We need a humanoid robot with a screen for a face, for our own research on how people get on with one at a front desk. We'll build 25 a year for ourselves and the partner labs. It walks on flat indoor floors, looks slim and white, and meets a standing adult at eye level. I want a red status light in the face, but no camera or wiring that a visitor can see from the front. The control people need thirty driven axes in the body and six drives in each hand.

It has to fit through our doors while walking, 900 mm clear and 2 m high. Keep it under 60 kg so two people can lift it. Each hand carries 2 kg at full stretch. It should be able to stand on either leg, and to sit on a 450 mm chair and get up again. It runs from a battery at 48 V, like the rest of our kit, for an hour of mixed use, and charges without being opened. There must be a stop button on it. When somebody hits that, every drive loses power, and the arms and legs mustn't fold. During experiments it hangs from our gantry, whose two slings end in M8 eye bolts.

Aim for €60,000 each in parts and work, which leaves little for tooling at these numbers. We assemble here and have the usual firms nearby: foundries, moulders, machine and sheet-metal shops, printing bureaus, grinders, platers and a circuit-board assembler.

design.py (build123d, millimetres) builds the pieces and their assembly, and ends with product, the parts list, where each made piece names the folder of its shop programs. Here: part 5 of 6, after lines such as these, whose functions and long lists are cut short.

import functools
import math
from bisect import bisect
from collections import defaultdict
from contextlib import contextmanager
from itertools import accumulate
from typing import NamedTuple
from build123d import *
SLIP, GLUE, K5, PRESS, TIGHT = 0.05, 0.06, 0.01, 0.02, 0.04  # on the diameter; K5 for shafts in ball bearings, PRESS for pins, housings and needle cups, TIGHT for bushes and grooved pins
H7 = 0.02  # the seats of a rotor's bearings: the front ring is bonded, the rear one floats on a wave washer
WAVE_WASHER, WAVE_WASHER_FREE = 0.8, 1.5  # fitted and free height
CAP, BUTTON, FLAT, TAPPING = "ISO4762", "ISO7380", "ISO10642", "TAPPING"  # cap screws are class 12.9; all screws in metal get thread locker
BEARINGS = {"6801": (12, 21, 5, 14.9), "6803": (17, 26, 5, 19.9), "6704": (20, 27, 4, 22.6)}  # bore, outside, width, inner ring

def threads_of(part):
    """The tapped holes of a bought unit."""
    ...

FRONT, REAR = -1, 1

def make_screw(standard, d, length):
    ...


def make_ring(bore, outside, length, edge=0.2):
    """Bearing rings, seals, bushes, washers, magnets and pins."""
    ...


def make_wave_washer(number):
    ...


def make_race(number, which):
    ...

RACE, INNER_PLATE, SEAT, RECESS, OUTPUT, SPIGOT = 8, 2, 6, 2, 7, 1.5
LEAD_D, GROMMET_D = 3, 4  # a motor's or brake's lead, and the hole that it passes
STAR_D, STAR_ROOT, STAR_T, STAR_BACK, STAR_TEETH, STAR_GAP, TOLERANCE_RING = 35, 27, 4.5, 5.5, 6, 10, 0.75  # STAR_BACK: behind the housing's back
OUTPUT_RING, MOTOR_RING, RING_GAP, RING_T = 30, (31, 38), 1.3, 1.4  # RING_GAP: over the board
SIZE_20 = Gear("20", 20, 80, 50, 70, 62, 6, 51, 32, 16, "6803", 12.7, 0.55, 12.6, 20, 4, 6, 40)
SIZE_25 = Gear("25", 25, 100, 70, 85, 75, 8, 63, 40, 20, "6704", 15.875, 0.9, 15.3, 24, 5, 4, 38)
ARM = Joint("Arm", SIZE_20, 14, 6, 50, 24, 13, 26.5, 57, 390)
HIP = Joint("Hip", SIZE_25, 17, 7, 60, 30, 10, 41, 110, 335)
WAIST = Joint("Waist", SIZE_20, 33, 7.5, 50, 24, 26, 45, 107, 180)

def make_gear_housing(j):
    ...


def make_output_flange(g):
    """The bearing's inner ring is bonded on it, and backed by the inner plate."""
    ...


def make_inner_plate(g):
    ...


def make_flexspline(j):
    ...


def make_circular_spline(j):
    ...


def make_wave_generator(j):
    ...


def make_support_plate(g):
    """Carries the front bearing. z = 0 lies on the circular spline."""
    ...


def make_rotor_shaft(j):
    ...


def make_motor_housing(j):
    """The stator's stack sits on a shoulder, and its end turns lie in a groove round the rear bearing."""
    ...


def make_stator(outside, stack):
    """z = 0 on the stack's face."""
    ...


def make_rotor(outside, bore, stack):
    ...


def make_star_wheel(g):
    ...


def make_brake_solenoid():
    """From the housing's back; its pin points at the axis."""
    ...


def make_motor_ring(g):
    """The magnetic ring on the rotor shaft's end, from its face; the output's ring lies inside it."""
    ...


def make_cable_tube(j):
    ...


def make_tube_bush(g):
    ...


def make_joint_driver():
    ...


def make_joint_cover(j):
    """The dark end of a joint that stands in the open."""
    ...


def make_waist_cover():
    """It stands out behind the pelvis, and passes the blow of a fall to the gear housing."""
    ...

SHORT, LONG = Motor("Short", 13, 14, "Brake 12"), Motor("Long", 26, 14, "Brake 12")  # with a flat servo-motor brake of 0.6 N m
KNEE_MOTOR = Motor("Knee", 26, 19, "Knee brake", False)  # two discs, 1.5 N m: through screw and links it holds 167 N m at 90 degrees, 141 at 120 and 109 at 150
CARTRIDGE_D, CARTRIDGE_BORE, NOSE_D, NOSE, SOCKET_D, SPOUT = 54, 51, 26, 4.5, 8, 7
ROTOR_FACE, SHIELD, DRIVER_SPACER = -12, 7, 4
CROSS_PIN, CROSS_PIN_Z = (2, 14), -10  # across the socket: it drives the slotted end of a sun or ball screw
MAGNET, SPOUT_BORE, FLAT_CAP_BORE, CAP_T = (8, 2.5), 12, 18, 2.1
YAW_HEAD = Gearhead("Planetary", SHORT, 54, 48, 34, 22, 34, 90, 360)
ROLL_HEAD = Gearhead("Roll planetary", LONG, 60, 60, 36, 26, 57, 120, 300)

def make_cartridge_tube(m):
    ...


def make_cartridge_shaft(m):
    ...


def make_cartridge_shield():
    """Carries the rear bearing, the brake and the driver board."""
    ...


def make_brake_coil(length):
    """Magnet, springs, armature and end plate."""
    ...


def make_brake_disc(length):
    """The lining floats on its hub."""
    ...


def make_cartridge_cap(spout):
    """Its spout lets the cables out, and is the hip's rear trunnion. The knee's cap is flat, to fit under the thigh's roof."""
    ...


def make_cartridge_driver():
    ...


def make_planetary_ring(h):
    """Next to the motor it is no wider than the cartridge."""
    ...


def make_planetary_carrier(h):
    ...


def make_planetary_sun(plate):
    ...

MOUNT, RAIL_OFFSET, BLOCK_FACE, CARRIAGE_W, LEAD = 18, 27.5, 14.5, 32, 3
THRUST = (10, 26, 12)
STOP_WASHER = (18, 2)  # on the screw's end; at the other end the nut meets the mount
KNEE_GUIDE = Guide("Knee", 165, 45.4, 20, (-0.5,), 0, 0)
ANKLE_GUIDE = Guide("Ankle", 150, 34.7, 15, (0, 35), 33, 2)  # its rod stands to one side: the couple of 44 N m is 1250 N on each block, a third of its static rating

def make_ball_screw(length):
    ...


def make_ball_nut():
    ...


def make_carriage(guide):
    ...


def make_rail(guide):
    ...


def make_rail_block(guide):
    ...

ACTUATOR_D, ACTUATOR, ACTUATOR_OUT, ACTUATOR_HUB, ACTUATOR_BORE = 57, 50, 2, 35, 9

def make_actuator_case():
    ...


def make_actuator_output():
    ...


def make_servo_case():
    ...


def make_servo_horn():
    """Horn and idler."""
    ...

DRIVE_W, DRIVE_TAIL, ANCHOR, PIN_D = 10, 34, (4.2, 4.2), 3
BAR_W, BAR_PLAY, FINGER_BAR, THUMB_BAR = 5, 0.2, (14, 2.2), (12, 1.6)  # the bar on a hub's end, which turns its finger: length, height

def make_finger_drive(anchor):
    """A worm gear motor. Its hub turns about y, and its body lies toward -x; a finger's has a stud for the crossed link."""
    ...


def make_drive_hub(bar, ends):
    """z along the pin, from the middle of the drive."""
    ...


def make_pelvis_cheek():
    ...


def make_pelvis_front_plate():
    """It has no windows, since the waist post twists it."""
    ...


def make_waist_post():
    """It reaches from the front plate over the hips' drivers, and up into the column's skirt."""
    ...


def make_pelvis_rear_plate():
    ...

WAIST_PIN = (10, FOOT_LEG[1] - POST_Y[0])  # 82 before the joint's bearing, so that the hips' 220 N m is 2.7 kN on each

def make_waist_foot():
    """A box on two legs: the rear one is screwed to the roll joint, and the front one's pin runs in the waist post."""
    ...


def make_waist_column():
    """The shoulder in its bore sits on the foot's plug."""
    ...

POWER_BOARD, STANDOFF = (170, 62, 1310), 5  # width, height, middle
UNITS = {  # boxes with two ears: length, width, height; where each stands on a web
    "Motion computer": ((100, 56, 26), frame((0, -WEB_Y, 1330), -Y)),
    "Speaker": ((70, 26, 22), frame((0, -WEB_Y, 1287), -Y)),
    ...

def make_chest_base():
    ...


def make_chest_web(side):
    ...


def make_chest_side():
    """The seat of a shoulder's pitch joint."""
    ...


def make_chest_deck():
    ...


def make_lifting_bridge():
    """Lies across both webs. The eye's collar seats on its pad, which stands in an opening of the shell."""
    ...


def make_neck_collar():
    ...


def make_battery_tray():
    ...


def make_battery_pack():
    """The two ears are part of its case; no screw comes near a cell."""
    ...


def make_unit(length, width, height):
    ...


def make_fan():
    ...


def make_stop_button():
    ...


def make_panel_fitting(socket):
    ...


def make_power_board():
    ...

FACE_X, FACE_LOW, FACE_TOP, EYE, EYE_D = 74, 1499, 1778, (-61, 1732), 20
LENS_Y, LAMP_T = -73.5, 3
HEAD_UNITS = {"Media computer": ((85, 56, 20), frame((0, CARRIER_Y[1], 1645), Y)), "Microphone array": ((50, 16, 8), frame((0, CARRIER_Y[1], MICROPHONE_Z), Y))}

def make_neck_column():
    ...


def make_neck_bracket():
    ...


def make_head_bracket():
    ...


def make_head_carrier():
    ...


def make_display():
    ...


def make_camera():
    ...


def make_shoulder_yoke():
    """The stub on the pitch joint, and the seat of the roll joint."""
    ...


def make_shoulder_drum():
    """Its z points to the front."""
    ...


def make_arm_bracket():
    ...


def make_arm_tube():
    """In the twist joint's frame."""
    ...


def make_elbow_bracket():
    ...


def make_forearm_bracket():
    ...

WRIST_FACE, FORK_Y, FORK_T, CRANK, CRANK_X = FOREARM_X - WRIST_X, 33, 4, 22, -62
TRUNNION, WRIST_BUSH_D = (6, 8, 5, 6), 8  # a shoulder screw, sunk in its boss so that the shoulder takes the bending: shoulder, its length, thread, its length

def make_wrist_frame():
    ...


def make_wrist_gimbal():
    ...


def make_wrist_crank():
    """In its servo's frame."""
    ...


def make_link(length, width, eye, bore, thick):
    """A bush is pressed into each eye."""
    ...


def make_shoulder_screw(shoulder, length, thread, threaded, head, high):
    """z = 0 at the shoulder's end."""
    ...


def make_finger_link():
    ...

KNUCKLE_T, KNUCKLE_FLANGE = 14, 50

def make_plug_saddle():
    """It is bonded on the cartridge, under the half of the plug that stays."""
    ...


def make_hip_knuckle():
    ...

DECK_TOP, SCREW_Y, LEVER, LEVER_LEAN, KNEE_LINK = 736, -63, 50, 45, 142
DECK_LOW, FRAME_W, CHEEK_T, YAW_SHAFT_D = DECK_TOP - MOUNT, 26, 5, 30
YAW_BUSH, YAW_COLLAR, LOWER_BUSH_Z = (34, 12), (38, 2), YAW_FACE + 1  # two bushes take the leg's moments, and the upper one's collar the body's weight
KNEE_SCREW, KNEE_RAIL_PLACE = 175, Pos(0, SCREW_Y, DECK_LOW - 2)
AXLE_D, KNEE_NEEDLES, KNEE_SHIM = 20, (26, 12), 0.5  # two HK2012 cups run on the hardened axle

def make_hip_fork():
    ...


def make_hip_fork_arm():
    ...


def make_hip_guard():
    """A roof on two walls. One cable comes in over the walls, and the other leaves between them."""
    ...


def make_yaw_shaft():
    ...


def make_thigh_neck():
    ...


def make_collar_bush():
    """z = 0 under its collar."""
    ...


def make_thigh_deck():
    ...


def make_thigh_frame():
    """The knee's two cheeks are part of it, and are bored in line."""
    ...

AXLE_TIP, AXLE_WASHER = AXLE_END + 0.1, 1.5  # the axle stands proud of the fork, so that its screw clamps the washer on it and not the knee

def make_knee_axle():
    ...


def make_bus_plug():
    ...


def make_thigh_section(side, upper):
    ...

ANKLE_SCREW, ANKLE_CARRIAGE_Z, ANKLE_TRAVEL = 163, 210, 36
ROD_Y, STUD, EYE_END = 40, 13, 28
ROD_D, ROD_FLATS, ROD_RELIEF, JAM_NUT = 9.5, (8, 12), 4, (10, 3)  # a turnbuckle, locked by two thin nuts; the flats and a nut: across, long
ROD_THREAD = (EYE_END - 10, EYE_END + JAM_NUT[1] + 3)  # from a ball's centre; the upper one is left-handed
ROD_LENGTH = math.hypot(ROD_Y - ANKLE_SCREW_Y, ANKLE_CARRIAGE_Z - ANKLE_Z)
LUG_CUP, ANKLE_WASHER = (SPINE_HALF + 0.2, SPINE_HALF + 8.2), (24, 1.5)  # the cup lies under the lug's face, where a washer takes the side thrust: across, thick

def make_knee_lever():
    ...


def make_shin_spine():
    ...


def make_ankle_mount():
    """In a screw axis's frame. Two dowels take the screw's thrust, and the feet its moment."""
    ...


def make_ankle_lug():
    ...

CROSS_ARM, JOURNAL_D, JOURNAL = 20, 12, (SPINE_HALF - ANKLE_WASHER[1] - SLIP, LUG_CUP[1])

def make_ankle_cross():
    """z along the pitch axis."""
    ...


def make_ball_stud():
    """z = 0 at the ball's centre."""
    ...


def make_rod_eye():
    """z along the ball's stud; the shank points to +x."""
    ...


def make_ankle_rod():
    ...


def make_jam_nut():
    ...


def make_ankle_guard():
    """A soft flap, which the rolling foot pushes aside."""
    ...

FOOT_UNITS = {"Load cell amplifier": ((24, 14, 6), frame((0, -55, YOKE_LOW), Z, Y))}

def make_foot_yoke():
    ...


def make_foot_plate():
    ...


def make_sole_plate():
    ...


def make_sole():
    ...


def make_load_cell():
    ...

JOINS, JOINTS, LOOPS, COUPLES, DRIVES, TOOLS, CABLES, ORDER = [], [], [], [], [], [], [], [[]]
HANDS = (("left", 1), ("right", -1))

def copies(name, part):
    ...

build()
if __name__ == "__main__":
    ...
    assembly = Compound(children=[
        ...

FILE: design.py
        *copies("Thigh rear lower", make_thigh_section(REAR, False)),  # Thigh rear lower
        *copies("Thigh rear upper", make_thigh_section(REAR, True)),  # Thigh rear upper
        *copies("Chest rear web", make_chest_web(REAR)),  # Chest rear web
        *copies("Ankle guard", make_ankle_guard()),  # Ankle guard
        *copies("Sole", make_sole()),  # Sole
        *copies("Pelvis cheek", make_pelvis_cheek()),  # Pelvis cheek
        *copies("Pelvis front plate", make_pelvis_front_plate()),  # Pelvis front plate
        *copies("Pelvis rear plate", make_pelvis_rear_plate()),  # Pelvis rear plate
        *copies("Waist post", make_waist_post()),  # Waist post
        *copies("Waist foot", make_waist_foot()),  # Waist foot
        *copies("Waist column", make_waist_column()),  # Waist column
        *copies("Chest base", make_chest_base()),  # Chest base
        *copies("Chest side", make_chest_side()),  # Chest side
        *copies("Chest deck", make_chest_deck()),  # Chest deck
        *copies("Lifting bridge", make_lifting_bridge()),  # Lifting bridge
        *copies("Neck collar", make_neck_collar()),  # Neck collar
        *copies("Battery tray", make_battery_tray()),  # Battery tray
        *copies("Neck column", make_neck_column()),  # Neck column
        *copies("Neck bracket", make_neck_bracket()),  # Neck bracket
        *copies("Head bracket", make_head_bracket()),  # Head bracket
        *copies("Head carrier", make_head_carrier()),  # Head carrier
        *copies("Shoulder yoke", make_shoulder_yoke()),  # Shoulder yoke
        *copies("Shoulder drum", make_shoulder_drum()),  # Shoulder drum
        *copies("Arm bracket", make_arm_bracket()),  # Arm bracket
        *copies("Arm tube", make_arm_tube()),  # Arm tube
        *copies("Elbow bracket", make_elbow_bracket()),  # Elbow bracket
        *copies("Forearm bracket", make_forearm_bracket()),  # Forearm bracket
        *copies("Wrist frame", make_wrist_frame()),  # Wrist frame
        *copies("Wrist gimbal", make_wrist_gimbal()),  # Wrist gimbal
        *copies("Wrist crank", make_wrist_crank()),  # Wrist crank
        *copies("Finger link", make_finger_link()),  # Finger link
        *copies("Hip knuckle", make_hip_knuckle()),  # Hip knuckle
        *copies("Hip fork", make_hip_fork()),  # Hip fork
        *copies("Hip fork arm", make_hip_fork_arm()),  # Hip fork arm
        *copies("Hip guard", make_hip_guard()),  # Hip guard
        *copies("Plug saddle", make_plug_saddle()),  # Plug saddle
        *copies("Yaw shaft", make_yaw_shaft()),  # Yaw shaft
        *copies("Thigh neck", make_thigh_neck()),  # Thigh neck
        *copies("Thigh deck", make_thigh_deck()),  # Thigh deck
        *copies("Thigh frame", make_thigh_frame()),  # Thigh frame
        *copies("Knee axle", make_knee_axle()),  # Knee axle
        *copies("Knee lever", make_knee_lever()),  # Knee lever
        *copies("Shin spine", make_shin_spine()),  # Shin spine
        *copies("Ankle mount", make_ankle_mount()),  # Ankle mount
        *copies("Ankle lug", make_ankle_lug()),  # Ankle lug
        *copies("Ankle cross", make_ankle_cross()),  # Ankle cross
        *copies("Ankle rod", make_ankle_rod()),  # Ankle rod
        *copies("Foot yoke", make_foot_yoke()),  # Foot yoke
        *copies("Foot plate", make_foot_plate()),  # Foot plate
        *copies("Sole plate", make_sole_plate()),  # Sole plate
        *copies("Cartridge shield", make_cartridge_shield()),  # Cartridge shield
        *copies("Cartridge cap", make_cartridge_cap(True)),  # Cartridge cap
        *copies("Flat cartridge cap", make_cartridge_cap(False)),  # Flat cartridge cap
        *copies("Knee carriage", make_carriage(KNEE_GUIDE)),  # Knee carriage
        *copies("Ankle carriage", make_carriage(ANKLE_GUIDE)),  # Ankle carriage
        *copies("Wrist link", make_link(-CRANK_X, 6, 10, 7, 3)),  # Wrist link
        *copies("Knee link", make_link(KNEE_LINK, 11, 16, 10, 4)),  # Knee link
        *copies("Joint driver", make_joint_driver()),  # Joint driver
        *copies("Cartridge driver", make_cartridge_driver()),  # Cartridge driver
        *copies("Power board", make_power_board()),  # Power board
        *copies("Arm gear housing", make_gear_housing(ARM)),  # Arm gear housing
        *copies("Arm motor housing", make_motor_housing(ARM)),  # Arm motor housing
        *copies("Arm rotor shaft", make_rotor_shaft(ARM)),  # Arm rotor shaft
        *copies("Arm cable tube", make_cable_tube(ARM)),  # Arm cable tube
        *copies("Arm joint cover", make_joint_cover(ARM)),  # Arm joint cover
        *copies("Hip gear housing", make_gear_housing(HIP)),  # Hip gear housing
        *copies("Hip motor housing", make_motor_housing(HIP)),  # Hip motor housing
        *copies("Hip rotor shaft", make_rotor_shaft(HIP)),  # Hip rotor shaft
        *copies("Hip cable tube", make_cable_tube(HIP)),  # Hip cable tube
        *copies("Waist gear housing", make_gear_housing(WAIST)),  # Waist gear housing
        *copies("Waist motor housing", make_motor_housing(WAIST)),  # Waist motor housing
        *copies("Waist rotor shaft", make_rotor_shaft(WAIST)),  # Waist rotor shaft
        *copies("Waist cable tube", make_cable_tube(WAIST)),  # Waist cable tube
        *copies("Waist joint cover", make_waist_cover()),  # Waist joint cover
        *copies("Output flange 20", make_output_flange(SIZE_20)),  # Output flange 20
        *copies("Inner plate 20", make_inner_plate(SIZE_20)),  # Inner plate 20
        *copies("Support plate 20", make_support_plate(SIZE_20)),  # Support plate 20
        *copies("Star wheel 20", make_star_wheel(SIZE_20)),  # Star wheel 20
        *copies("Tube bush 20", make_tube_bush(SIZE_20)),  # Tube bush 20
        *copies("Output flange 25", make_output_flange(SIZE_25)),  # Output flange 25
        *copies("Inner plate 25", make_inner_plate(SIZE_25)),  # Inner plate 25
        *copies("Support plate 25", make_support_plate(SIZE_25)),  # Support plate 25
        *copies("Star wheel 25", make_star_wheel(SIZE_25)),  # Star wheel 25
        *copies("Tube bush 25", make_tube_bush(SIZE_25)),  # Tube bush 25
        *copies("Short cartridge tube", make_cartridge_tube(SHORT)),  # Short cartridge tube
        *copies("Short cartridge shaft", make_cartridge_shaft(SHORT)),  # Short cartridge shaft
        *copies("Long cartridge tube", make_cartridge_tube(LONG)),  # Long cartridge tube
        *copies("Long cartridge shaft", make_cartridge_shaft(LONG)),  # Long cartridge shaft
        *copies("Knee cartridge tube", make_cartridge_tube(KNEE_MOTOR)),  # Knee cartridge tube
        *copies("Knee cartridge shaft", make_cartridge_shaft(KNEE_MOTOR)),  # Knee cartridge shaft
        *copies("Arm flexspline", make_flexspline(ARM)),  # Arm flexspline
        *copies("Hip flexspline", make_flexspline(HIP)),  # Hip flexspline
        *copies("Waist flexspline", make_flexspline(WAIST)),  # Waist flexspline
        *copies("Waist circular spline", make_circular_spline(WAIST)),  # Waist circular spline
        *copies("Waist wave generator", make_wave_generator(WAIST)),  # Waist wave generator
        *copies("Circular spline 20", make_circular_spline(ARM)),  # Circular spline 20
        *copies("Wave generator 20", make_wave_generator(ARM)),  # Wave generator 20
        *copies("Crossed roller 20 inner", make_ring(SIZE_20.race_bore, SIZE_20.race_bore + 7.6, RACE, 0.4)),  # Crossed roller 20 inner
        *copies("Crossed roller 20 outer", make_ring(SIZE_20.race_bore + 7.9, SIZE_20.race, RACE, 0.4)),  # Crossed roller 20 outer
        *copies("Lip seal 20", make_ring(SIZE_20.hub, SIZE_20.hub + 8, 4)),  # Lip seal 20
        *copies("Motor encoder ring 20", make_motor_ring(SIZE_20)),  # Motor encoder ring 20
        *copies("Output encoder ring 20", make_ring(SIZE_20.tube_ground + H7, OUTPUT_RING, RING_T)),  # Output encoder ring 20
        *copies("Tolerance ring 20", make_ring(SIZE_20.shaft, SIZE_20.shaft + 2 * TOLERANCE_RING, STAR_T, 0)),  # Tolerance ring 20
        *copies("Circular spline 25", make_circular_spline(HIP)),  # Circular spline 25
        *copies("Wave generator 25", make_wave_generator(HIP)),  # Wave generator 25
        *copies("Crossed roller 25 inner", make_ring(SIZE_25.race_bore, SIZE_25.race_bore + 7.6, RACE, 0.4)),  # Crossed roller 25 inner
        *copies("Crossed roller 25 outer", make_ring(SIZE_25.race_bore + 7.9, SIZE_25.race, RACE, 0.4)),  # Crossed roller 25 outer
        *copies("Lip seal 25", make_ring(SIZE_25.hub, SIZE_25.hub + 8, 4)),  # Lip seal 25
        *copies("Motor encoder ring 25", make_motor_ring(SIZE_25)),  # Motor encoder ring 25
        *copies("Output encoder ring 25", make_ring(SIZE_25.tube_ground + H7, OUTPUT_RING, RING_T)),  # Output encoder ring 25
        *copies("Tolerance ring 25", make_ring(SIZE_25.shaft, SIZE_25.shaft + 2 * TOLERANCE_RING, STAR_T, 0)),  # Tolerance ring 25
        *copies("Stator 50x13", make_stator(50, 13)),  # Stator 50x13
        *copies("Rotor 50x13", make_rotor(50, 24, 13)),  # Rotor 50x13
        *copies("Stator 50x26", make_stator(50, 26)),  # Stator 50x26
        *copies("Rotor 50x26", make_rotor(50, 24, 26)),  # Rotor 50x26
        *copies("Stator 60x10", make_stator(60, 10)),  # Stator 60x10
        *copies("Rotor 60x10", make_rotor(60, 30, 10)),  # Rotor 60x10
        *copies("Brake solenoid", make_brake_solenoid()),  # Brake solenoid
        *copies("Brake 12 coil", make_brake_coil(SHORT.brake)),  # Brake 12 coil
        *copies("Brake 12 disc", make_brake_disc(SHORT.brake)),  # Brake 12 disc
        *copies("Knee brake coil", make_brake_coil(KNEE_MOTOR.brake)),  # Knee brake coil
        *copies("Knee brake disc", make_brake_disc(KNEE_MOTOR.brake)),  # Knee brake disc
        *copies("Bearing 6801 inner", make_race("6801", "inner")),  # Bearing 6801 inner
        *copies("Bearing 6801 outer", make_race("6801", "outer")),  # Bearing 6801 outer
        *copies("Bearing 6803 inner", make_race("6803", "inner")),  # Bearing 6803 inner
        *copies("Bearing 6803 outer", make_race("6803", "outer")),  # Bearing 6803 outer
        *copies("Bearing 6704 inner", make_race("6704", "inner")),  # Bearing 6704 inner
        *copies("Bearing 6704 outer", make_race("6704", "outer")),  # Bearing 6704 outer
        *copies("Wave washer 6801", make_wave_washer("6801")),  # Wave washer 6801
        *copies("Wave washer 6803", make_wave_washer("6803")),  # Wave washer 6803
        *copies("Wave washer 6704", make_wave_washer("6704")),  # Wave washer 6704
        *copies("Encoder magnet", make_ring(0, *MAGNET)),  # Encoder magnet
        *copies("Planetary ring", make_planetary_ring(YAW_HEAD)),  # Planetary ring
        *copies("Planetary carrier", make_planetary_carrier(YAW_HEAD)),  # Planetary carrier
        *copies("Roll planetary ring", make_planetary_ring(ROLL_HEAD)),  # Roll planetary ring
        *copies("Roll planetary carrier", make_planetary_carrier(ROLL_HEAD)),  # Roll planetary carrier
        *copies("Planetary sun 14", make_planetary_sun(KNUCKLE_T)),  # Planetary sun 14
        *copies("Planetary sun 18", make_planetary_sun(MOUNT)),  # Planetary sun 18
        *copies("Thrust bearing inner", make_ring(THRUST[0], 16, THRUST[2])),  # Thrust bearing inner
        *copies("Thrust bearing outer", make_ring(16.2, THRUST[1], THRUST[2])),  # Thrust bearing outer
        *copies("Lock nut", make_ring(10, 16, 4)),  # Lock nut
        *copies("Ball screw 175", make_ball_screw(KNEE_SCREW)),  # Ball screw 175
        *copies("Ball nut 175", make_ball_nut()),  # Ball nut 175
        *copies("Ball screw 163", make_ball_screw(ANKLE_SCREW)),  # Ball screw 163
        *copies("Ball nut 163", make_ball_nut()),  # Ball nut 163
        *copies("Rail 165", make_rail(KNEE_GUIDE)),  # Rail 165
        *copies("Rail block 165", make_rail_block(KNEE_GUIDE)),  # Rail block 165
        *copies("Rail 150", make_rail(ANKLE_GUIDE)),  # Rail 150
        *copies("Rail block 150", make_rail_block(ANKLE_GUIDE)),  # Rail block 150
        *copies("Stop washer", make_ring(5.3, *STOP_WASHER, 0)),  # Stop washer
        *copies("Actuator case", make_actuator_case()),  # Actuator case
        *copies("Actuator output", make_actuator_output()),  # Actuator output
        *copies("Servo case", make_servo_case()),  # Servo case
        *copies("Servo horn", make_servo_horn()),  # Servo horn
        *copies("Finger drive", make_finger_drive(True)),  # Finger drive
        *copies("Finger drive hub", make_drive_hub(FINGER_BAR, (1,))),  # Finger drive hub
        *copies("Thumb drive", make_finger_drive(False)),  # Thumb drive
        *copies("Thumb drive hub", make_drive_hub(THUMB_BAR, (1, -1))),  # Thumb drive hub
        *copies("Finger pin", make_ring(0, PIN_D + TIGHT, 20)),  # Finger pin
        *copies("Thumb pin", make_ring(0, PIN_D + TIGHT, 16)),  # Thumb pin
        *copies("Cross pin", make_ring(0, CROSS_PIN[0] + TIGHT, CROSS_PIN[1])),  # Cross pin
        *copies("Fingertip pin", make_ring(0, 2 + TIGHT, 12)),  # Fingertip pin
        *copies("Knee link bush", make_ring(8.02, 10, 4)),  # Knee link bush
        *copies("Wrist link bush", make_ring(5.02, 7, 3)),  # Wrist link bush
        *copies("Wrist bush", make_ring(TRUNNION[0] + 0.02, WRIST_BUSH_D, FORK_T)),  # Wrist bush
        *copies("Lead grommet 4", make_ring(LEAD_D + 0.1, GROMMET_D, 4, 0)),  # Lead grommet 4
        *copies("Lead grommet 7", make_ring(LEAD_D + 0.1, GROMMET_D, SHIELD, 0)),  # Lead grommet 7
        *copies("Spout grommet", make_ring(10.6, SPOUT_BORE, 9.5, 0)),  # Spout grommet
        *copies("Cap grommet", make_ring(15, FLAT_CAP_BORE, CAP_T, 0)),  # Cap grommet
        *copies("Bore grommet", make_ring(ACTUATOR_BORE, 14 + SLIP, 7, 0)),  # Bore grommet
        *copies("Deck grommet", make_ring(5.2, 7, MOUNT, 0)),  # Deck grommet
        *copies("Thigh grommet", make_ring(5.1, 10, 5, 0)),  # Thigh grommet
        *copies("Bus plug", make_bus_plug()),  # Bus plug
        *copies("Dowel 2x10", make_ring(0, 2, 10, 0.3)),  # Dowel 2x10
        *copies("Dowel 4x10", make_ring(0, 4, 10, 0.4)),  # Dowel 4x10
        *copies("Dowel 4x16", make_ring(0, 4, 16, 0.4)),  # Dowel 4x16
        *copies("Dowel 5x10", make_ring(0, 5, 10, 0.5)),  # Dowel 5x10
        *copies("Dowel 5x24", make_ring(0, 5, 24, 0.5)),  # Dowel 5x24
        *copies("Dowel 10x60", make_ring(0, 10, 60, 1)),  # Dowel 10x60
        *copies("Waist pin", make_ring(0, *WAIST_PIN, 0.8)),  # Waist pin
        *copies("Wrist link pin", make_shoulder_screw(5, 3.5, 4, 4, 8, 2)),  # Wrist link pin
        *copies("Wrist trunnion", make_shoulder_screw(*TRUNNION, 10, 2.5)),  # Wrist trunnion
        *copies("Knee link pin", make_shoulder_screw(8, 4.4, 6, 8, 12, 2.2)),  # Knee link pin
        *copies("Knee shim", make_ring(AXLE_D + 0.1, AXLE_D + 12, KNEE_SHIM, 0)),  # Knee shim
        *copies("Knee washer", make_ring(5.3, AXLE_D + 5, AXLE_WASHER, 0)),  # Knee washer

        *copies("Ankle thrust washer", make_ring(JOURNAL_D + 0.25, *ANKLE_WASHER, 0)),  # Ankle thrust washer
        *copies("Yaw bush", make_ring(YAW_SHAFT_D, *YAW_BUSH)),  # Yaw bush
        *copies("Yaw collar bush", make_collar_bush()),  # Yaw collar bush
        *copies("Needle bearing 20", make_ring(AXLE_D + 0.02, *KNEE_NEEDLES)),  # Needle bearing 20
        *copies("Needle bearing 12", make_ring(12.02, 16, 8)),  # Needle bearing 12
        *copies("Needle bearing 10", make_ring(10.02, 14, 10)),  # Needle bearing 10
        *copies("Rod eye", make_rod_eye()),  # Rod eye
        *copies("Ball stud", make_ball_stud()),  # Ball stud
        *copies("Rod eye LH", make_rod_eye()),  # Rod eye LH
        *copies("Ball stud LH", make_ball_stud()),  # Ball stud LH
        *copies("Jam nut", make_jam_nut()),  # Jam nut
        *copies("Jam nut LH", make_jam_nut()),  # Jam nut LH
        *copies("Load cell", make_load_cell()),  # Load cell
        *copies("Battery pack", make_battery_pack()),  # Battery pack
        *copies("Motion computer", make_unit(*UNITS["Motion computer"][0])),  # Motion computer
        *copies("Speaker", make_unit(*UNITS["Speaker"][0])),  # Speaker
        *copies("Converter 24 V", make_unit(*UNITS["Converter 24 V"][0])),  # Converter 24 V
        *copies("Converter 12 V", make_unit(*UNITS["Converter 12 V"][0])),  # Converter 12 V
        *copies("Inertial unit", make_unit(*UNITS["Inertial unit"][0])),  # Inertial unit
        *copies("Brake resistor", make_unit(*UNITS["Brake resistor"][0])),  # Brake resistor
        *copies("Load cell amplifier", make_unit(*FOOT_UNITS["Load cell amplifier"][0])),  # Load cell amplifier
        *copies("Media computer", make_unit(*HEAD_UNITS["Media computer"][0])),  # Media computer
        *copies("Microphone array", make_unit(*HEAD_UNITS["Microphone array"][0])),  # Microphone array
        *copies("Fan", make_fan()),  # Fan
        *copies("Board spacer", make_ring(3.2, 6, STANDOFF)),  # Board spacer
        *copies("Driver spacer", make_ring(2.7, 5, DRIVER_SPACER)),  # Driver spacer
        *copies("Stop button", make_stop_button()),  # Stop button
        *copies("Power button", make_panel_fitting(False)),  # Power button
        *copies("Charge socket", make_panel_fitting(True)),  # Charge socket
        *copies("Panel nut", make_ring(16, 22, 3)),  # Panel nut
        *copies("Display", make_display()),  # Display
        *copies("Camera", make_camera()),  # Camera
        *copies("Eye lamp", make_ring(0, EYE_D, LAMP_T)),  # Eye lamp
        *copies("Button screw M3x8", make_screw(BUTTON, 3, 8)),  # Button screw M3x8
        *copies("Button screw M3x12", make_screw(BUTTON, 3, 12)),  # Button screw M3x12
        *copies("Button screw M4x10", make_screw(BUTTON, 4, 10)),  # Button screw M4x10
        *copies("Button screw M4x12", make_screw(BUTTON, 4, 12)),  # Button screw M4x12
        *copies("Button screw M5x12", make_screw(BUTTON, 5, 12)),  # Button screw M5x12
        *copies("Cap screw M2x5", make_screw(CAP, 2, 5)),  # Cap screw M2x5
        *copies("Cap screw M2x8", make_screw(CAP, 2, 8)),  # Cap screw M2x8
        *copies("Cap screw M2.5x8", make_screw(CAP, 2.5, 8)),  # Cap screw M2.5x8
        *copies("Cap screw M2.5x25", make_screw(CAP, 2.5, 25)),  # Cap screw M2.5x25
        *copies("Cap screw M2.5x30", make_screw(CAP, 2.5, 30)),  # Cap screw M2.5x30
        *copies("Cap screw M3x6", make_screw(CAP, 3, 6)),  # Cap screw M3x6
        *copies("Cap screw M3x8", make_screw(CAP, 3, 8)),  # Cap screw M3x8
        *copies("Cap screw M3x10", make_screw(CAP, 3, 10)),  # Cap screw M3x10
        *copies("Cap screw M3x12", make_screw(CAP, 3, 12)),  # Cap screw M3x12
        *copies("Cap screw M3x16", make_screw(CAP, 3, 16)),  # Cap screw M3x16
        *copies("Cap screw M3x20", make_screw(CAP, 3, 20)),  # Cap screw M3x20
        *copies("Cap screw M4x10", make_screw(CAP, 4, 10)),  # Cap screw M4x10
        *copies("Cap screw M4x12", make_screw(CAP, 4, 12)),  # Cap screw M4x12
        *copies("Cap screw M4x14", make_screw(CAP, 4, 14)),  # Cap screw M4x14
        *copies("Cap screw M4x18", make_screw(CAP, 4, 18)),  # Cap screw M4x18
        *copies("Cap screw M4x20", make_screw(CAP, 4, 20)),  # Cap screw M4x20
        *copies("Cap screw M4x25", make_screw(CAP, 4, 25)),  # Cap screw M4x25
        *copies("Cap screw M4x65", make_screw(CAP, 4, 65)),  # Cap screw M4x65
        *copies("Cap screw M4x80", make_screw(CAP, 4, 80)),  # Cap screw M4x80
        *copies("Cap screw M5x12", make_screw(CAP, 5, 12)),  # Cap screw M5x12
        *copies("Cap screw M5x14", make_screw(CAP, 5, 14)),  # Cap screw M5x14
        *copies("Cap screw M5x16", make_screw(CAP, 5, 16)),  # Cap screw M5x16
        *copies("Cap screw M5x20", make_screw(CAP, 5, 20)),  # Cap screw M5x20
        *copies("Countersunk screw M2x5", make_screw(FLAT, 2, 5)),  # Countersunk screw M2x5
        *copies("Countersunk screw M2x6", make_screw(FLAT, 2, 6)),  # Countersunk screw M2x6
        *copies("Countersunk screw M2x8", make_screw(FLAT, 2, 8)),  # Countersunk screw M2x8
        *copies("Countersunk screw M2.5x6", make_screw(FLAT, 2.5, 6)),  # Countersunk screw M2.5x6
        *copies("Countersunk screw M3x8", make_screw(FLAT, 3, 8)),  # Countersunk screw M3x8
        *copies("Countersunk screw M3x14", make_screw(FLAT, 3, 14)),  # Countersunk screw M3x14
        *copies("Countersunk screw M4x10", make_screw(FLAT, 4, 10)),  # Countersunk screw M4x10
        *copies("Countersunk screw M4x16", make_screw(FLAT, 4, 16)),  # Countersunk screw M4x16
        *copies("Countersunk screw M5x14", make_screw(FLAT, 5, 14)),  # Countersunk screw M5x14
        *copies("Countersunk screw M5x16", make_screw(FLAT, 5, 16)),  # Countersunk screw M5x16
        *copies("Countersunk screw M5x20", make_screw(FLAT, 5, 20)),  # Countersunk screw M5x20
        *copies("Tapping screw 2.9x13", make_screw(TAPPING, 2.9, 13)),  # Tapping screw 2.9x13
        *copies("Tapping screw 2.9x16", make_screw(TAPPING, 2.9, 16)),  # Tapping screw 2.9x16
        *copies("Tapping screw 2.9x19", make_screw(TAPPING, 2.9, 19)),  # Tapping screw 2.9x19
        *copies("Tapping screw 2.9x25", make_screw(TAPPING, 2.9, 25)),  # Tapping screw 2.9x25
    ])

    DARK, WHITE = "#4a423c paint", "white paint"

    def made(folder, material, finish, **more):
        return {"folder": folder, "material": material, "finish": finish, **more}

    def bought(name, grams, finish, **more):
        return {"bought": name, "grams": grams, "finish": finish, **more}

    def wave_washer(number):
        return bought(f"wave washer for a bearing {BEARINGS[number][1]} across, {WAVE_WASHER_FREE} high free and {WAVE_WASHER} fitted", 0.3, "steel")

    def thread(male, d, pitch, z0, z1):
        return {"male": male, "d": d, "pitch": pitch, "from": [0, 0, z0], "to": [0, 0, z1]}

    def left_hand(threads):
        return [{**one, "left": True} for one in threads]

    def pair(**angles):
        """The same move on both sides."""
        return {f"{hand} {name.replace('_', ' ')}": angle for hand, _ in HANDS for name, angle in angles.items()}

    def stride(lifted, standing):
        leg = {"hip pitch": 45, "hip roll": 8, "hip yaw": 10, "knee": 80, "ankle pitch": -25, "ankle roll": 8}
        return {**{f"{lifted} {n}": a for n, a in leg.items()}, **{f"{standing} {n}": 0 for n in leg}, f"{lifted} shoulder pitch": -20, f"{standing} shoulder pitch": 30}

    def poses(*moves):
        """Every drive holds its angle until a move names it again."""
        pose = {drive["joint"]: 0 for drive in DRIVES}
        return [{"move": (pose := pose | move), "seconds": seconds} for seconds, move in moves]

    product = {
        "name": "Screen-faced humanoid robot",
        "yearly": 25,
        "balances": True,
        "pieces": {
            "Pelvis front cover": made("pelvis_front_cover", "PA12", WHITE),
            "Pelvis rear cover": made("pelvis_rear_cover", "PA12", WHITE),
            "Chest front middle": made("chest_front_middle", "PA12", WHITE),
            "Chest front left": made("chest_front_left", "PA12", WHITE),
            "Chest front right": made("chest_front_right", "PA12", WHITE),
            "Head rim lower": made("head_rim_lower", "PA12", WHITE),
            "Shin front lower": made("shin_front_lower", "PA12", WHITE),
            "Head rim upper": made("head_rim_upper", "PA12", WHITE),
            "Shin front upper": made("shin_front_upper", "PA12", WHITE),
            "Chest rear middle": made("chest_rear_middle", "PA12", WHITE),
            "Chest rear left": made("chest_rear_left", "PA12", WHITE),
            "Chest rear right": made("chest_rear_right", "PA12", WHITE),
            "Head rear lower": made("head_rear_lower", "PA12", WHITE),
            "Shin rear lower": made("shin_rear_lower", "PA12", WHITE),
            "Head rear upper": made("head_rear_upper", "PA12", WHITE),
            "Shin rear upper": made("shin_rear_upper", "PA12", WHITE),
            "Face window": made("face_window", "PC", "#080808 plastic"),
            "Eye lens": made("eye_lens", "acrylic", "#e01830 plastic"),
            "Upper arm front shell": made("upper_arm_front_shell", "PA12", WHITE),
            "Upper arm rear shell": made("upper_arm_rear_shell", "PA12", WHITE),
            "Forearm front shell": made("forearm_front_shell", "PA12", WHITE),
            "Forearm rear shell": made("forearm_rear_shell", "PA12", WHITE),
            "Shoulder cap left": made("shoulder_cap_left", "PA12", WHITE),
            "Palm left": made("palm_left", "PA12", WHITE),
            "Thumb base left": made("thumb_base_left", "PA12", WHITE),
            "Shoulder cap right": made("shoulder_cap_right", "PA12", WHITE),
            "Palm right": made("palm_right", "PA12", WHITE),
            "Thumb base right": made("thumb_base_right", "PA12", WHITE),
            "Wrist sleeve": made("wrist_sleeve", "PA12", WHITE),
            "Phalanx": made("phalanx", "PA12", WHITE),
            "Fingertip": made("fingertip", "PA12", WHITE),
            "Thumb": made("thumb", "PA12", WHITE),
            "Kneecap": made("kneecap", "PA12", WHITE),
            "Ankle cap": made("ankle_cap", "PA12", WHITE),
            "Foot cover": made("foot_cover", "PA12", WHITE),
            "Thigh front lower": made("thigh_front_lower", "PA12", WHITE),
            "Thigh front upper": made("thigh_front_upper", "PA12", WHITE),
            "Chest front web": made("chest_front_web", "aluminium 6061-T6", "aluminium"),
            "Thigh rear lower": made("thigh_rear_lower", "PA12", WHITE),
            "Thigh rear upper": made("thigh_rear_upper", "PA12", WHITE),
            "Chest rear web": made("chest_rear_web", "aluminium 6061-T6", "aluminium"),
            "Ankle guard": made("ankle_guard", "rubber EPDM", "white rubber"),
            "Sole": made("sole", "rubber", "light grey rubber"),
            "Pelvis cheek": made("pelvis_cheek", "aluminium 7075-T6", "aluminium"),
            "Pelvis front plate": made("pelvis_front_plate", "aluminium 6061-T6", "aluminium"),
            "Pelvis rear plate": made("pelvis_rear_plate", "aluminium 7075-T6", DARK),
            "Waist post": made("waist_post", "aluminium 7075-T6", DARK),
            "Waist foot": made("waist_foot", "aluminium 7075-T6", DARK),
            "Waist column": made("waist_column", "aluminium 6061-T6", DARK),
            "Chest base": made("chest_base", "aluminium 6061-T6", WHITE),
            "Chest side": made("chest_side", "aluminium 6061-T6", "aluminium"),
            "Chest deck": made("chest_deck", "aluminium 6061-T6", DARK),
            "Lifting bridge": made("lifting_bridge", "aluminium 7075-T6", "aluminium"),
            "Neck collar": made("neck_collar", "aluminium 5052-H32", DARK),
            "Battery tray": made("battery_tray", "aluminium 5052-H32", "aluminium"),
            "Neck column": made("neck_column", "aluminium 6061-T6", DARK),
            "Neck bracket": made("neck_bracket", "aluminium 6061-T6", DARK),
            "Head bracket": made("head_bracket", "aluminium 6061-T6", "aluminium"),
            "Head carrier": made("head_carrier", "aluminium 5052-H32", "aluminium"),
            "Shoulder yoke": made("shoulder_yoke", "aluminium 7075-T6", DARK),
            "Shoulder drum": made("shoulder_drum", "aluminium 6061-T6", DARK),
            "Arm bracket": made("arm_bracket", "aluminium 7075-T6", DARK),
            "Arm tube": made("arm_tube", "aluminium 6061-T6", DARK),
            "Elbow bracket": made("elbow_bracket", "aluminium 7075-T6", DARK),
            "Forearm bracket": made("forearm_bracket", "aluminium 7075-T6", DARK),
            "Wrist frame": made("wrist_frame", "aluminium 6061-T6", "aluminium"),
            "Wrist gimbal": made("wrist_gimbal", "aluminium 7075-T6", "aluminium"),
            "Wrist crank": made("wrist_crank", "aluminium 7075-T6", "aluminium"),
            "Finger link": made("finger_link", "stainless steel 304", "stainless steel"),
            "Hip knuckle": made("hip_knuckle", "aluminium 7075-T6", DARK),
            "Hip fork": made("hip_fork", "aluminium 7075-T6", DARK),
            "Hip fork arm": made("hip_fork_arm", "aluminium 7075-T6", DARK),
            "Hip guard": made("hip_guard", "aluminium 6061-T6", DARK),
            "Plug saddle": made("plug_saddle", "PA12", DARK),
            "Yaw shaft": made("yaw_shaft", "aluminium 7075-T6", "aluminium"),
            "Thigh neck": made("thigh_neck", "aluminium 7075-T6", DARK),
            "Thigh deck": made("thigh_deck", "aluminium 7075-T6", "aluminium"),
            "Thigh frame": made("thigh_frame", "aluminium 7075-T6", DARK),
            "Knee axle": made("knee_axle", "case-hardening steel 16MnCr5", "steel"),
            "Knee lever": made("knee_lever", "aluminium 7075-T6", DARK),
            "Shin spine": made("shin_spine", "aluminium 7075-T6", "aluminium"),
            "Ankle mount": made("ankle_mount", "aluminium 7075-T6", "aluminium"),
            "Ankle lug": made("ankle_lug", "aluminium 7075-T6", "aluminium"),
            "Ankle cross": made("ankle_cross", "case-hardening steel 16MnCr5", "steel"),
            "Ankle rod": made("ankle_rod", "stainless steel 303", "stainless steel", threads=[thread(True, 6, 1, *ROD_THREAD), *left_hand([thread(True, 6, 1, *(ROD_LENGTH - z for z in ROD_THREAD))])]),
            "Foot yoke": made("foot_yoke", "aluminium 7075-T6", "aluminium"),
            "Foot plate": made("foot_plate", "aluminium 7075-T6", "aluminium"),
            "Sole plate": made("sole_plate", "aluminium 6061-T6", "aluminium"),
            "Cartridge shield": made("cartridge_shield", "aluminium 6061-T6", "aluminium"),
            "Cartridge cap": made("cartridge_cap", "aluminium 7075-T6", DARK),
            "Flat cartridge cap": made("flat_cartridge_cap", "aluminium 6061-T6", "aluminium"),
            "Knee carriage": made("knee_carriage", "aluminium 7075-T6", "aluminium"),
            "Ankle carriage": made("ankle_carriage", "aluminium 7075-T6", "aluminium"),
            "Wrist link": made("wrist_link", "aluminium 7075-T6", "aluminium"),
            "Knee link": made("knee_link", "alloy steel 42CrMo4", "blackened steel"),
            "Joint driver": made("joint_driver", "FR4", "green plastic"),
            "Cartridge driver": made("cartridge_driver", "FR4", "green plastic"),
            "Power board": made("power_board", "FR4", "green plastic"),
            "Arm gear housing": made("arm_gear_housing", "aluminium 7075-T6", DARK),
            "Arm motor housing": made("arm_motor_housing", "aluminium 6061-T6", DARK),
            "Arm rotor shaft": made("arm_rotor_shaft", "alloy steel 42CrMo4", "steel"),
            "Arm cable tube": made("arm_cable_tube", "aluminium 6061-T6", "aluminium"),
            "Arm joint cover": made("arm_joint_cover", "PA12", DARK),
            "Hip gear housing": made("hip_gear_housing", "aluminium 7075-T6", DARK),
            "Hip motor housing": made("hip_motor_housing", "aluminium 6061-T6", DARK),
            "Hip rotor shaft": made("hip_rotor_shaft", "alloy steel 42CrMo4", "steel"),
            "Hip cable tube": made("hip_cable_tube", "aluminium 6061-T6", "aluminium"),
            "Waist gear housing": made("waist_gear_housing", "aluminium 7075-T6", DARK),
            "Waist motor housing": made("waist_motor_housing", "aluminium 6061-T6", DARK),
            "Waist rotor shaft": made("waist_rotor_shaft", "alloy steel 42CrMo4", "steel"),
            "Waist cable tube": made("waist_cable_tube", "aluminium 6061-T6", "aluminium"),
            "Waist joint cover": made("waist_joint_cover", "aluminium 6061-T6", DARK),
            "Output flange 20": made("output_flange_20", "aluminium 7075-T6", DARK),
            "Inner plate 20": made("inner_plate_20", "aluminium 7075-T6", "aluminium"),
            "Support plate 20": made("support_plate_20", "aluminium 7075-T6", "aluminium"),
            "Star wheel 20": made("star_wheel_20", "alloy steel 42CrMo4", "steel"),
            "Tube bush 20": made("tube_bush_20", "phosphor bronze", "bronze"),
            "Output flange 25": made("output_flange_25", "aluminium 7075-T6", DARK),
            "Inner plate 25": made("inner_plate_25", "aluminium 7075-T6", "aluminium"),
            "Support plate 25": made("support_plate_25", "aluminium 7075-T6", "aluminium"),
            "Star wheel 25": made("star_wheel_25", "alloy steel 42CrMo4", "steel"),
            "Tube bush 25": made("tube_bush_25", "phosphor bronze", "bronze"),
            "Short cartridge tube": made("short_cartridge_tube", "aluminium 6061-T6", DARK),
            "Short cartridge shaft": made("short_cartridge_shaft", "alloy steel 42CrMo4", "steel"),
            "Long cartridge tube": made("long_cartridge_tube", "aluminium 6061-T6", DARK),
            "Long cartridge shaft": made("long_cartridge_shaft", "alloy steel 42CrMo4", "steel"),
            "Knee cartridge tube": made("knee_cartridge_tube", "aluminium 6061-T6", DARK),
            "Knee cartridge shaft": made("knee_cartridge_shaft", "alloy steel 42CrMo4", "steel"),
            "Arm flexspline": bought("strain wave reducer set, size 20, 100:1, flat type, 28 N m, 57 peak", 25, "steel"),
            "Hip flexspline": bought("strain wave reducer set, size 25, 100:1, flat type, 47 N m, 110 peak", 45, "steel"),
            "Waist flexspline": bought("strain wave reducer set, size 20, 100:1, long cup, 52 N m, 107 peak", 45, "steel"),
            "Waist circular spline": bought("strain wave reducer set, size 20, 100:1, long cup, 52 N m, 107 peak", 85, "steel"),
            "Waist wave generator": bought("strain wave reducer set, size 20, 100:1, long cup, 52 N m, 107 peak", 55, "steel"),
            "Circular spline 20": bought("strain wave reducer set, size 20, 100:1, flat type, 28 N m, 57 peak", 65, "steel"),
            "Wave generator 20": bought("strain wave reducer set, size 20, 100:1, flat type, 28 N m, 57 peak", 40, "steel"),
            "Crossed roller 20 inner": bought("crossed roller bearing 50 x 66 x 8", 40, "steel"),
            "Crossed roller 20 outer": bought("crossed roller bearing 50 x 66 x 8", 44, "steel"),
            "Lip seal 20": bought("lip seal 54 x 62 x 4", 3, "black rubber", material="rubber NBR"),
            "Motor encoder ring 20": bought("multipole encoder ring 38 mm, poles 1.28 wide, on a steel hub, bore 17", 10, "dark grey plastic"),
            "Output encoder ring 20": bought("nonius encoder ring 30 mm, poles 1.28 wide, on a steel back, bore 12.6", 5, "dark grey plastic"),
            "Tolerance ring 20": bought("tolerance ring 17 x 18.5 x 4.5, slips at 0.6 N m", 0.5, "stainless steel"),
            "Circular spline 25": bought("strain wave reducer set, size 25, 100:1, flat type, 47 N m, 110 peak", 120, "steel"),
            "Wave generator 25": bought("strain wave reducer set, size 25, 100:1, flat type, 47 N m, 110 peak", 75, "steel"),
            "Crossed roller 25 inner": bought("crossed roller bearing 70 x 86 x 8", 55, "steel"),
            "Crossed roller 25 outer": bought("crossed roller bearing 70 x 86 x 8", 60, "steel"),
            "Lip seal 25": bought("lip seal 74 x 82 x 4", 5, "black rubber", material="rubber NBR"),
            "Motor encoder ring 25": bought("multipole encoder ring 38 mm, poles 1.28 wide, on a steel hub, bore 20", 10, "dark grey plastic"),
            "Output encoder ring 25": bought("nonius encoder ring 30 mm, poles 1.28 wide, on a steel back, bore 15.3", 5, "dark grey plastic"),
            "Tolerance ring 25": bought("tolerance ring 20 x 21.5 x 4.5, slips at 1.1 N m", 0.5, "stainless steel"),
            "Stator 50x13": bought("frameless motor 50 x 13, 48 V, 0.38 N m at 5.6 A, 1.15 peak, 7200 rpm", 120, "copper"),
            "Rotor 50x13": bought("frameless motor 50 x 13, 48 V, 0.38 N m at 5.6 A, 1.15 peak, 7200 rpm", 30, "steel"),
            "Stator 50x26": bought("frameless motor 50 x 26, 48 V, 0.64 N m at 7.9 A, 1.96 peak, 6000 rpm", 215, "copper"),
            "Rotor 50x26": bought("frameless motor 50 x 26, 48 V, 0.64 N m at 7.9 A, 1.96 peak, 6000 rpm", 55, "steel"),
            "Stator 60x10": bought("frameless motor 60 x 10, 48 V, 0.55 N m at 6.3 A, 1.6 peak, 5600 rpm", 150, "copper"),
            "Rotor 60x10": bought("frameless motor 60 x 10, 48 V, 0.55 N m at 6.3 A, 1.6 peak, 5600 rpm", 40, "steel"),
            "Brake solenoid": bought("pull solenoid 15 x 10 x 8 with return spring, stroke 3.5, 48 V, 1 W held", 9, "zinc steel"),
            "Brake 12 coil": bought("spring-applied brake 48 x 14, 0.6 N m, 48 V 2 W held, bore 12", 110, "blackened steel"),
            "Brake 12 disc": bought("spring-applied brake 48 x 14, 0.6 N m, 48 V 2 W held, bore 12", 10, "steel"),
            "Knee brake coil": bought("spring-applied twin-disc brake 48 x 19, 1.5 N m, 48 V 3 W held, bore 12", 140, "blackened steel"),
            "Knee brake disc": bought("spring-applied twin-disc brake 48 x 19, 1.5 N m, 48 V 3 W held, bore 12", 25, "steel"),
            "Bearing 6801 inner": {"bought": "BEARING 6801"},
            "Bearing 6801 outer": {"bought": "BEARING 6801"},
            "Bearing 6803 inner": {"bought": "BEARING 6803"},
            "Bearing 6803 outer": {"bought": "BEARING 6803"},
            "Bearing 6704 inner": bought("ball bearing 6704, 20 x 27 x 4", 3, "steel"),
            "Bearing 6704 outer": bought("ball bearing 6704, 20 x 27 x 4", 3, "steel"),
            "Wave washer 6801": wave_washer("6801"),
            "Wave washer 6803": wave_washer("6803"),
            "Wave washer 6704": wave_washer("6704"),
            "Encoder magnet": {"bought": "MAGNET 8x2.5"},
            "Planetary ring": bought("planetary reducer 54 mm, three stages, 120:1, 45 N m, 90 peak", 290, "#4a423c paint"),
            "Planetary carrier": bought("planetary reducer 54 mm, three stages, 120:1, 45 N m, 90 peak", 230, "steel", threads=threads_of(make_planetary_carrier(YAW_HEAD))),
            "Roll planetary ring": bought("planetary reducer 60 mm, three stages, 120:1, 60 N m, 120 peak", 460, "#4a423c paint"),
            "Roll planetary carrier": bought("planetary reducer 60 mm, three stages, 120:1, 60 N m, 120 peak", 330, "steel", threads=threads_of(make_planetary_carrier(ROLL_HEAD))),
            "Planetary sun 14": bought("planetary reducer 60 mm, three stages, 120:1, 60 N m, 120 peak", 20, "steel"),
            "Planetary sun 18": bought("planetary reducer 54 mm, three stages, 120:1, 45 N m, 90 peak", 20, "steel"),
            "Thrust bearing inner": bought("double-row angular contact bearing 3000, 10 x 26 x 12", 10, "steel"),
            "Thrust bearing outer": bought("double-row angular contact bearing 3000, 10 x 26 x 12", 18, "steel"),
            "Lock nut": bought("slotted lock nut M10x0.75", 4, "steel", threads=[thread(False, 10, 0.75, 0, 4)]),
            "Ball screw 175": bought("ball screw 12 x 3, 175 long, with machined ends", 142, "steel", threads=[thread(True, 10, 0.75, 0, -NOSE - 0.5), *threads_of(make_ball_screw(KNEE_SCREW))]),
            "Ball nut 175": bought("ball screw 12 x 3, 175 long, with machined ends", 50, "steel"),
            "Ball screw 163": bought("ball screw 12 x 3, 163 long, with machined ends", 132, "steel", threads=[thread(True, 10, 0.75, 0, -NOSE - 0.5), *threads_of(make_ball_screw(ANKLE_SCREW))]),
            "Ball nut 163": bought("ball screw 12 x 3, 163 long, with machined ends", 50, "steel"),
            "Rail 165": bought("miniature linear guide MGN12H, rail 165", 107, "steel"),
            "Rail block 165": bought("miniature linear guide MGN12H, rail 165", 54, "steel", threads=threads_of(make_rail_block(KNEE_GUIDE))),
            "Rail 150": bought("miniature linear guide MGN12C, rail 150", 97, "steel"),
            "Rail block 150": bought("miniature linear guide MGN12C, rail 150", 34, "steel", threads=threads_of(make_rail_block(ANKLE_GUIDE))),
            "Stop washer": bought("large washer 5.3 x 18 x 2", 4, "steel"),
            "Actuator case": bought("hollow-shaft planetary actuator 57 mm, 48 V, 5 N m, 14 peak, with encoders and driver", 250, "black paint", threads=threads_of(make_actuator_case())),
            "Actuator output": bought("hollow-shaft planetary actuator 57 mm, 48 V, 5 N m, 14 peak, with encoders and driver", 60, "steel", threads=threads_of(make_actuator_output())),
            "Servo case": bought("bus servo 24 V, 3 N m, 6 peak, with encoder and driver", 80, "black plastic", threads=threads_of(make_servo_case())),
            "Servo horn": bought("bus servo 24 V, 3 N m, 6 peak, with encoder and driver", 8, "aluminium", threads=threads_of(make_servo_horn())),
            "Finger drive": bought("finger actuator, worm gear motor 24 V 3 W with encoder and driver", 17, "aluminium", threads=threads_of(make_finger_drive(True))),
            "Finger drive hub": bought("finger actuator, worm gear motor 24 V 3 W with encoder and driver", 3, "brass"),
            "Thumb drive": bought("thumb actuator, worm gear motor 24 V 3 W with encoder and driver", 17, "aluminium", threads=threads_of(make_finger_drive(False))),
            "Thumb drive hub": bought("thumb actuator, worm gear motor 24 V 3 W with encoder and driver", 3, "brass"),
            "Finger pin": bought("grooved pin ISO 8740 3x20", 1, "steel"),
            "Thumb pin": bought("grooved pin ISO 8740 3x16", 1, "steel"),
            "Cross pin": bought("grooved pin ISO 8740 2x14", 0.3, "steel"),
            "Fingertip pin": bought("grooved pin ISO 8740 2x12", 0.3, "steel"),
            "Knee link bush": bought("PTFE-lined plain bush 8 x 10 x 4", 1, "bronze"),
            "Wrist link bush": bought("PTFE-lined plain bush 5 x 7 x 3", 0.5, "bronze"),
            "Wrist bush": bought("PTFE-lined plain bush 6 x 8 x 4", 0.5, "bronze"),
            "Lead grommet 4": bought("cable grommet 3 x 4 x 4", 0.1, "black rubber", material="silicone"),
            "Lead grommet 7": bought("cable grommet 3 x 4 x 7", 0.1, "black rubber", material="silicone"),
            "Spout grommet": bought("cable grommet 10.6 x 12 x 9.5", 0.4, "black rubber", material="silicone"),
            "Cap grommet": bought("cable grommet 15 x 18 x 2", 0.3, "black rubber", material="silicone"),
            "Bore grommet": bought("cable grommet 9 x 14 x 7", 0.4, "black rubber", material="silicone"),
            "Deck grommet": bought("cable grommet 5 x 7 x 18, split", 0.4, "black rubber", material="silicone"),
            "Thigh grommet": bought("cable grommet 5 x 10 x 5, split", 0.4, "black rubber", material="silicone"),
            "Bus plug": bought("keyed in-line plug and socket XT30 (2+2), 15 A, 30 peak", 5, "black plastic"),
            "Dowel 2x10": {"bought": "ISO2338 2x10"},
            "Dowel 4x10": {"bought": "ISO2338 4x10"},
            "Dowel 4x16": {"bought": "ISO2338 4x16"},
            "Dowel 5x10": {"bought": "ISO2338 5x10"},
            "Dowel 5x24": {"bought": "ISO2338 5x24"},
            "Dowel 10x60": bought("hardened dowel pin ISO 8734 10x60", 37, "steel"),
            "Waist pin": bought("hardened dowel pin ISO 8734 10x24", 15, "steel"),
            "Wrist link pin": bought("low-head shoulder screw 5 x 3.5, M4", 2, "steel", threads=[thread(True, 4, 0.7, 0, -4)]),
            "Wrist trunnion": bought("low-head shoulder screw 6 x 8, M5", 4, "steel", threads=[thread(True, 5, 0.8, 0, -TRUNNION[3])]),
            "Knee link pin": bought("low-head shoulder screw 8 x 4.4, M6", 5, "steel", threads=[thread(True, 6, 1, 0, -8)]),
            "Knee shim": bought("PTFE-lined thrust washer 20 x 32 x 0.5", 2, "bronze"),
            "Knee washer": bought("large washer 5.3 x 25 x 1.5", 5, "steel"),
            "Ankle thrust washer": bought("PTFE-lined thrust washer 12 x 24 x 1.5", 4, "bronze"),
            "Yaw bush": bought("PTFE-lined plain bush 30 x 34 x 12", 18, "bronze"),
            "Yaw collar bush": bought("PTFE-lined flanged bush 30 x 34 x 16, flange 38 x 2", 25, "bronze"),
            "Needle bearing 20": bought("drawn-cup needle bearing HK2012, 20 x 26 x 12", 14, "steel"),
            "Needle bearing 12": bought("drawn-cup needle bearing HK1208, 12 x 16 x 8", 5, "steel"),
            "Needle bearing 10": bought("drawn-cup needle bearing HK1010, 10 x 14 x 10", 4, "steel"),
            "Rod eye": bought("ball-stud rod end M6", 18, "steel", threads=threads_of(make_rod_eye())),
            "Ball stud": bought("ball-stud rod end M6", 16, "steel", threads=[thread(True, 6, 1, -STUD, -STUD - 8)]),
            "Rod eye LH": bought("ball-stud rod end M6, left-hand shank", 18, "steel", threads=left_hand(threads_of(make_rod_eye()))),
            "Ball stud LH": bought("ball-stud rod end M6, left-hand shank", 16, "steel", threads=[thread(True, 6, 1, -STUD, -STUD - 8)]),
            "Jam nut": {"bought": "ISO4035 M6"},
            "Jam nut LH": bought("thin nut M6, left-hand thread", 1.4, "steel", threads=left_hand([thread(False, 6, 1, 0, JAM_NUT[1])])),
            "Load cell": bought("load cell 1 kN, 16 x 10, M4", 13, "stainless steel", threads=threads_of(make_load_cell())),
            "Battery pack": bought("lithium-ion battery pack 48 V 13 Ah with protection, 50 A fuse, thermistor, precharge, switch input and charge port", 3300, "#2050a0 plastic"),
            "Motion computer": bought("embedded computer 12 V 25 W with five CAN ports, audio amplifier and heat sink", 260, "black paint"),
            "Speaker": bought("boxed speaker 4 ohm 5 W", 60, "black plastic"),
            "Converter 24 V": bought("DC converter 48 V to 24 V 150 W", 95, "aluminium"),
            "Converter 12 V": bought("DC converter 48 V to 12 V 100 W", 85, "aluminium"),
            "Inertial unit": bought("inertial measurement unit 12 V 1 W", 14, "#d06010 paint"),
            "Brake resistor": bought("aluminium-housed brake resistor 6.8 ohm 50 W", 35, "#c8a030 paint"),
            "Load cell amplifier": bought("four-channel load cell amplifier 9 to 60 V with CAN", 8, "black plastic"),
            "Media computer": bought("embedded computer 12 V 15 W with heat sink and fan", 150, "black paint"),
            "Microphone array": bought("microphone array 5 V", 10, "black plastic"),
            "Fan": bought("fan 40 x 10, 12 V 1 W", 16, "black plastic"),
            "Board spacer": bought("nylon spacer 3.2 x 6 x 5", 0.2, "white plastic"),
            "Driver spacer": bought("brass spacer 2.7 x 5 x 4", 0.5, "brass"),
            "Stop button": bought("emergency stop button 16 mm, two break contacts", 22, "red plastic", threads=[thread(True, 16, 1, 0, -12)]),
            "Power button": bought("latching push button 16 mm", 12, "stainless steel", threads=[thread(True, 16, 1, 0, -12)]),
            "Charge socket": bought("keyed two-pole panel socket 16 mm, 7 A", 10, "chrome", threads=[thread(True, 16, 1, 0, -12)]),
            "Panel nut": bought("panel nut M16x1", 3, "black plastic", threads=[thread(False, 16, 1, 0, 3)]),
            "Display": bought("display 10.1 inch, 143 x 229, 12 V 5 W", 280, "black plastic", threads=threads_of(make_display())),
            "Camera": bought("stereo depth camera 90 x 25 x 25, USB, 5 V 3 W", 72, "black plastic", threads=threads_of(make_camera())),
            "Eye lamp": bought("red LED lamp module 20 mm with resistor, 5 V 0.2 W", 2, "white plastic"),
            "Button screw M3x8": {"bought": "ISO7380 M3x8"},
            "Button screw M3x12": {"bought": "ISO7380 M3x12"},
            "Button screw M4x10": {"bought": "ISO7380 M4x10"},
            "Button screw M4x12": {"bought": "ISO7380 M4x12"},
            "Button screw M5x12": {"bought": "ISO7380 M5x12"},
            "Cap screw M2x5": {"bought": "ISO4762 M2x5"},
            "Cap screw M2x8": {"bought": "ISO4762 M2x8"},
            "Cap screw M2.5x8": {"bought": "ISO4762 M2.5x8"},
            "Cap screw M2.5x25": {"bought": "ISO4762 M2.5x25"},
            "Cap screw M2.5x30": {"bought": "ISO4762 M2.5x30"},
            "Cap screw M3x6": {"bought": "ISO4762 M3x6"},
            "Cap screw M3x8": {"bought": "ISO4762 M3x8"},
            "Cap screw M3x10": {"bought": "ISO4762 M3x10"},
            "Cap screw M3x12": {"bought": "ISO4762 M3x12"},
            "Cap screw M3x16": {"bought": "ISO4762 M3x16"},
            "Cap screw M3x20": {"bought": "ISO4762 M3x20"},
            "Cap screw M4x10": {"bought": "ISO4762 M4x10"},
            "Cap screw M4x12": {"bought": "ISO4762 M4x12"},
            "Cap screw M4x14": {"bought": "ISO4762 M4x14"},
            "Cap screw M4x18": {"bought": "ISO4762 M4x18"},
            "Cap screw M4x20": {"bought": "ISO4762 M4x20"},
            "Cap screw M4x25": {"bought": "ISO4762 M4x25"},
            "Cap screw M4x65": {"bought": "ISO4762 M4x65"},
            "Cap screw M4x80": {"bought": "ISO4762 M4x80"},
            "Cap screw M5x12": {"bought": "ISO4762 M5x12"},
            "Cap screw M5x14": {"bought": "ISO4762 M5x14"},
            "Cap screw M5x16": {"bought": "ISO4762 M5x16"},
            "Cap screw M5x20": {"bought": "ISO4762 M5x20"},
            "Countersunk screw M2x5": {"bought": "ISO10642 M2x5"},
            "Countersunk screw M2x6": {"bought": "ISO10642 M2x6"},
            "Countersunk screw M2x8": {"bought": "ISO10642 M2x8"},
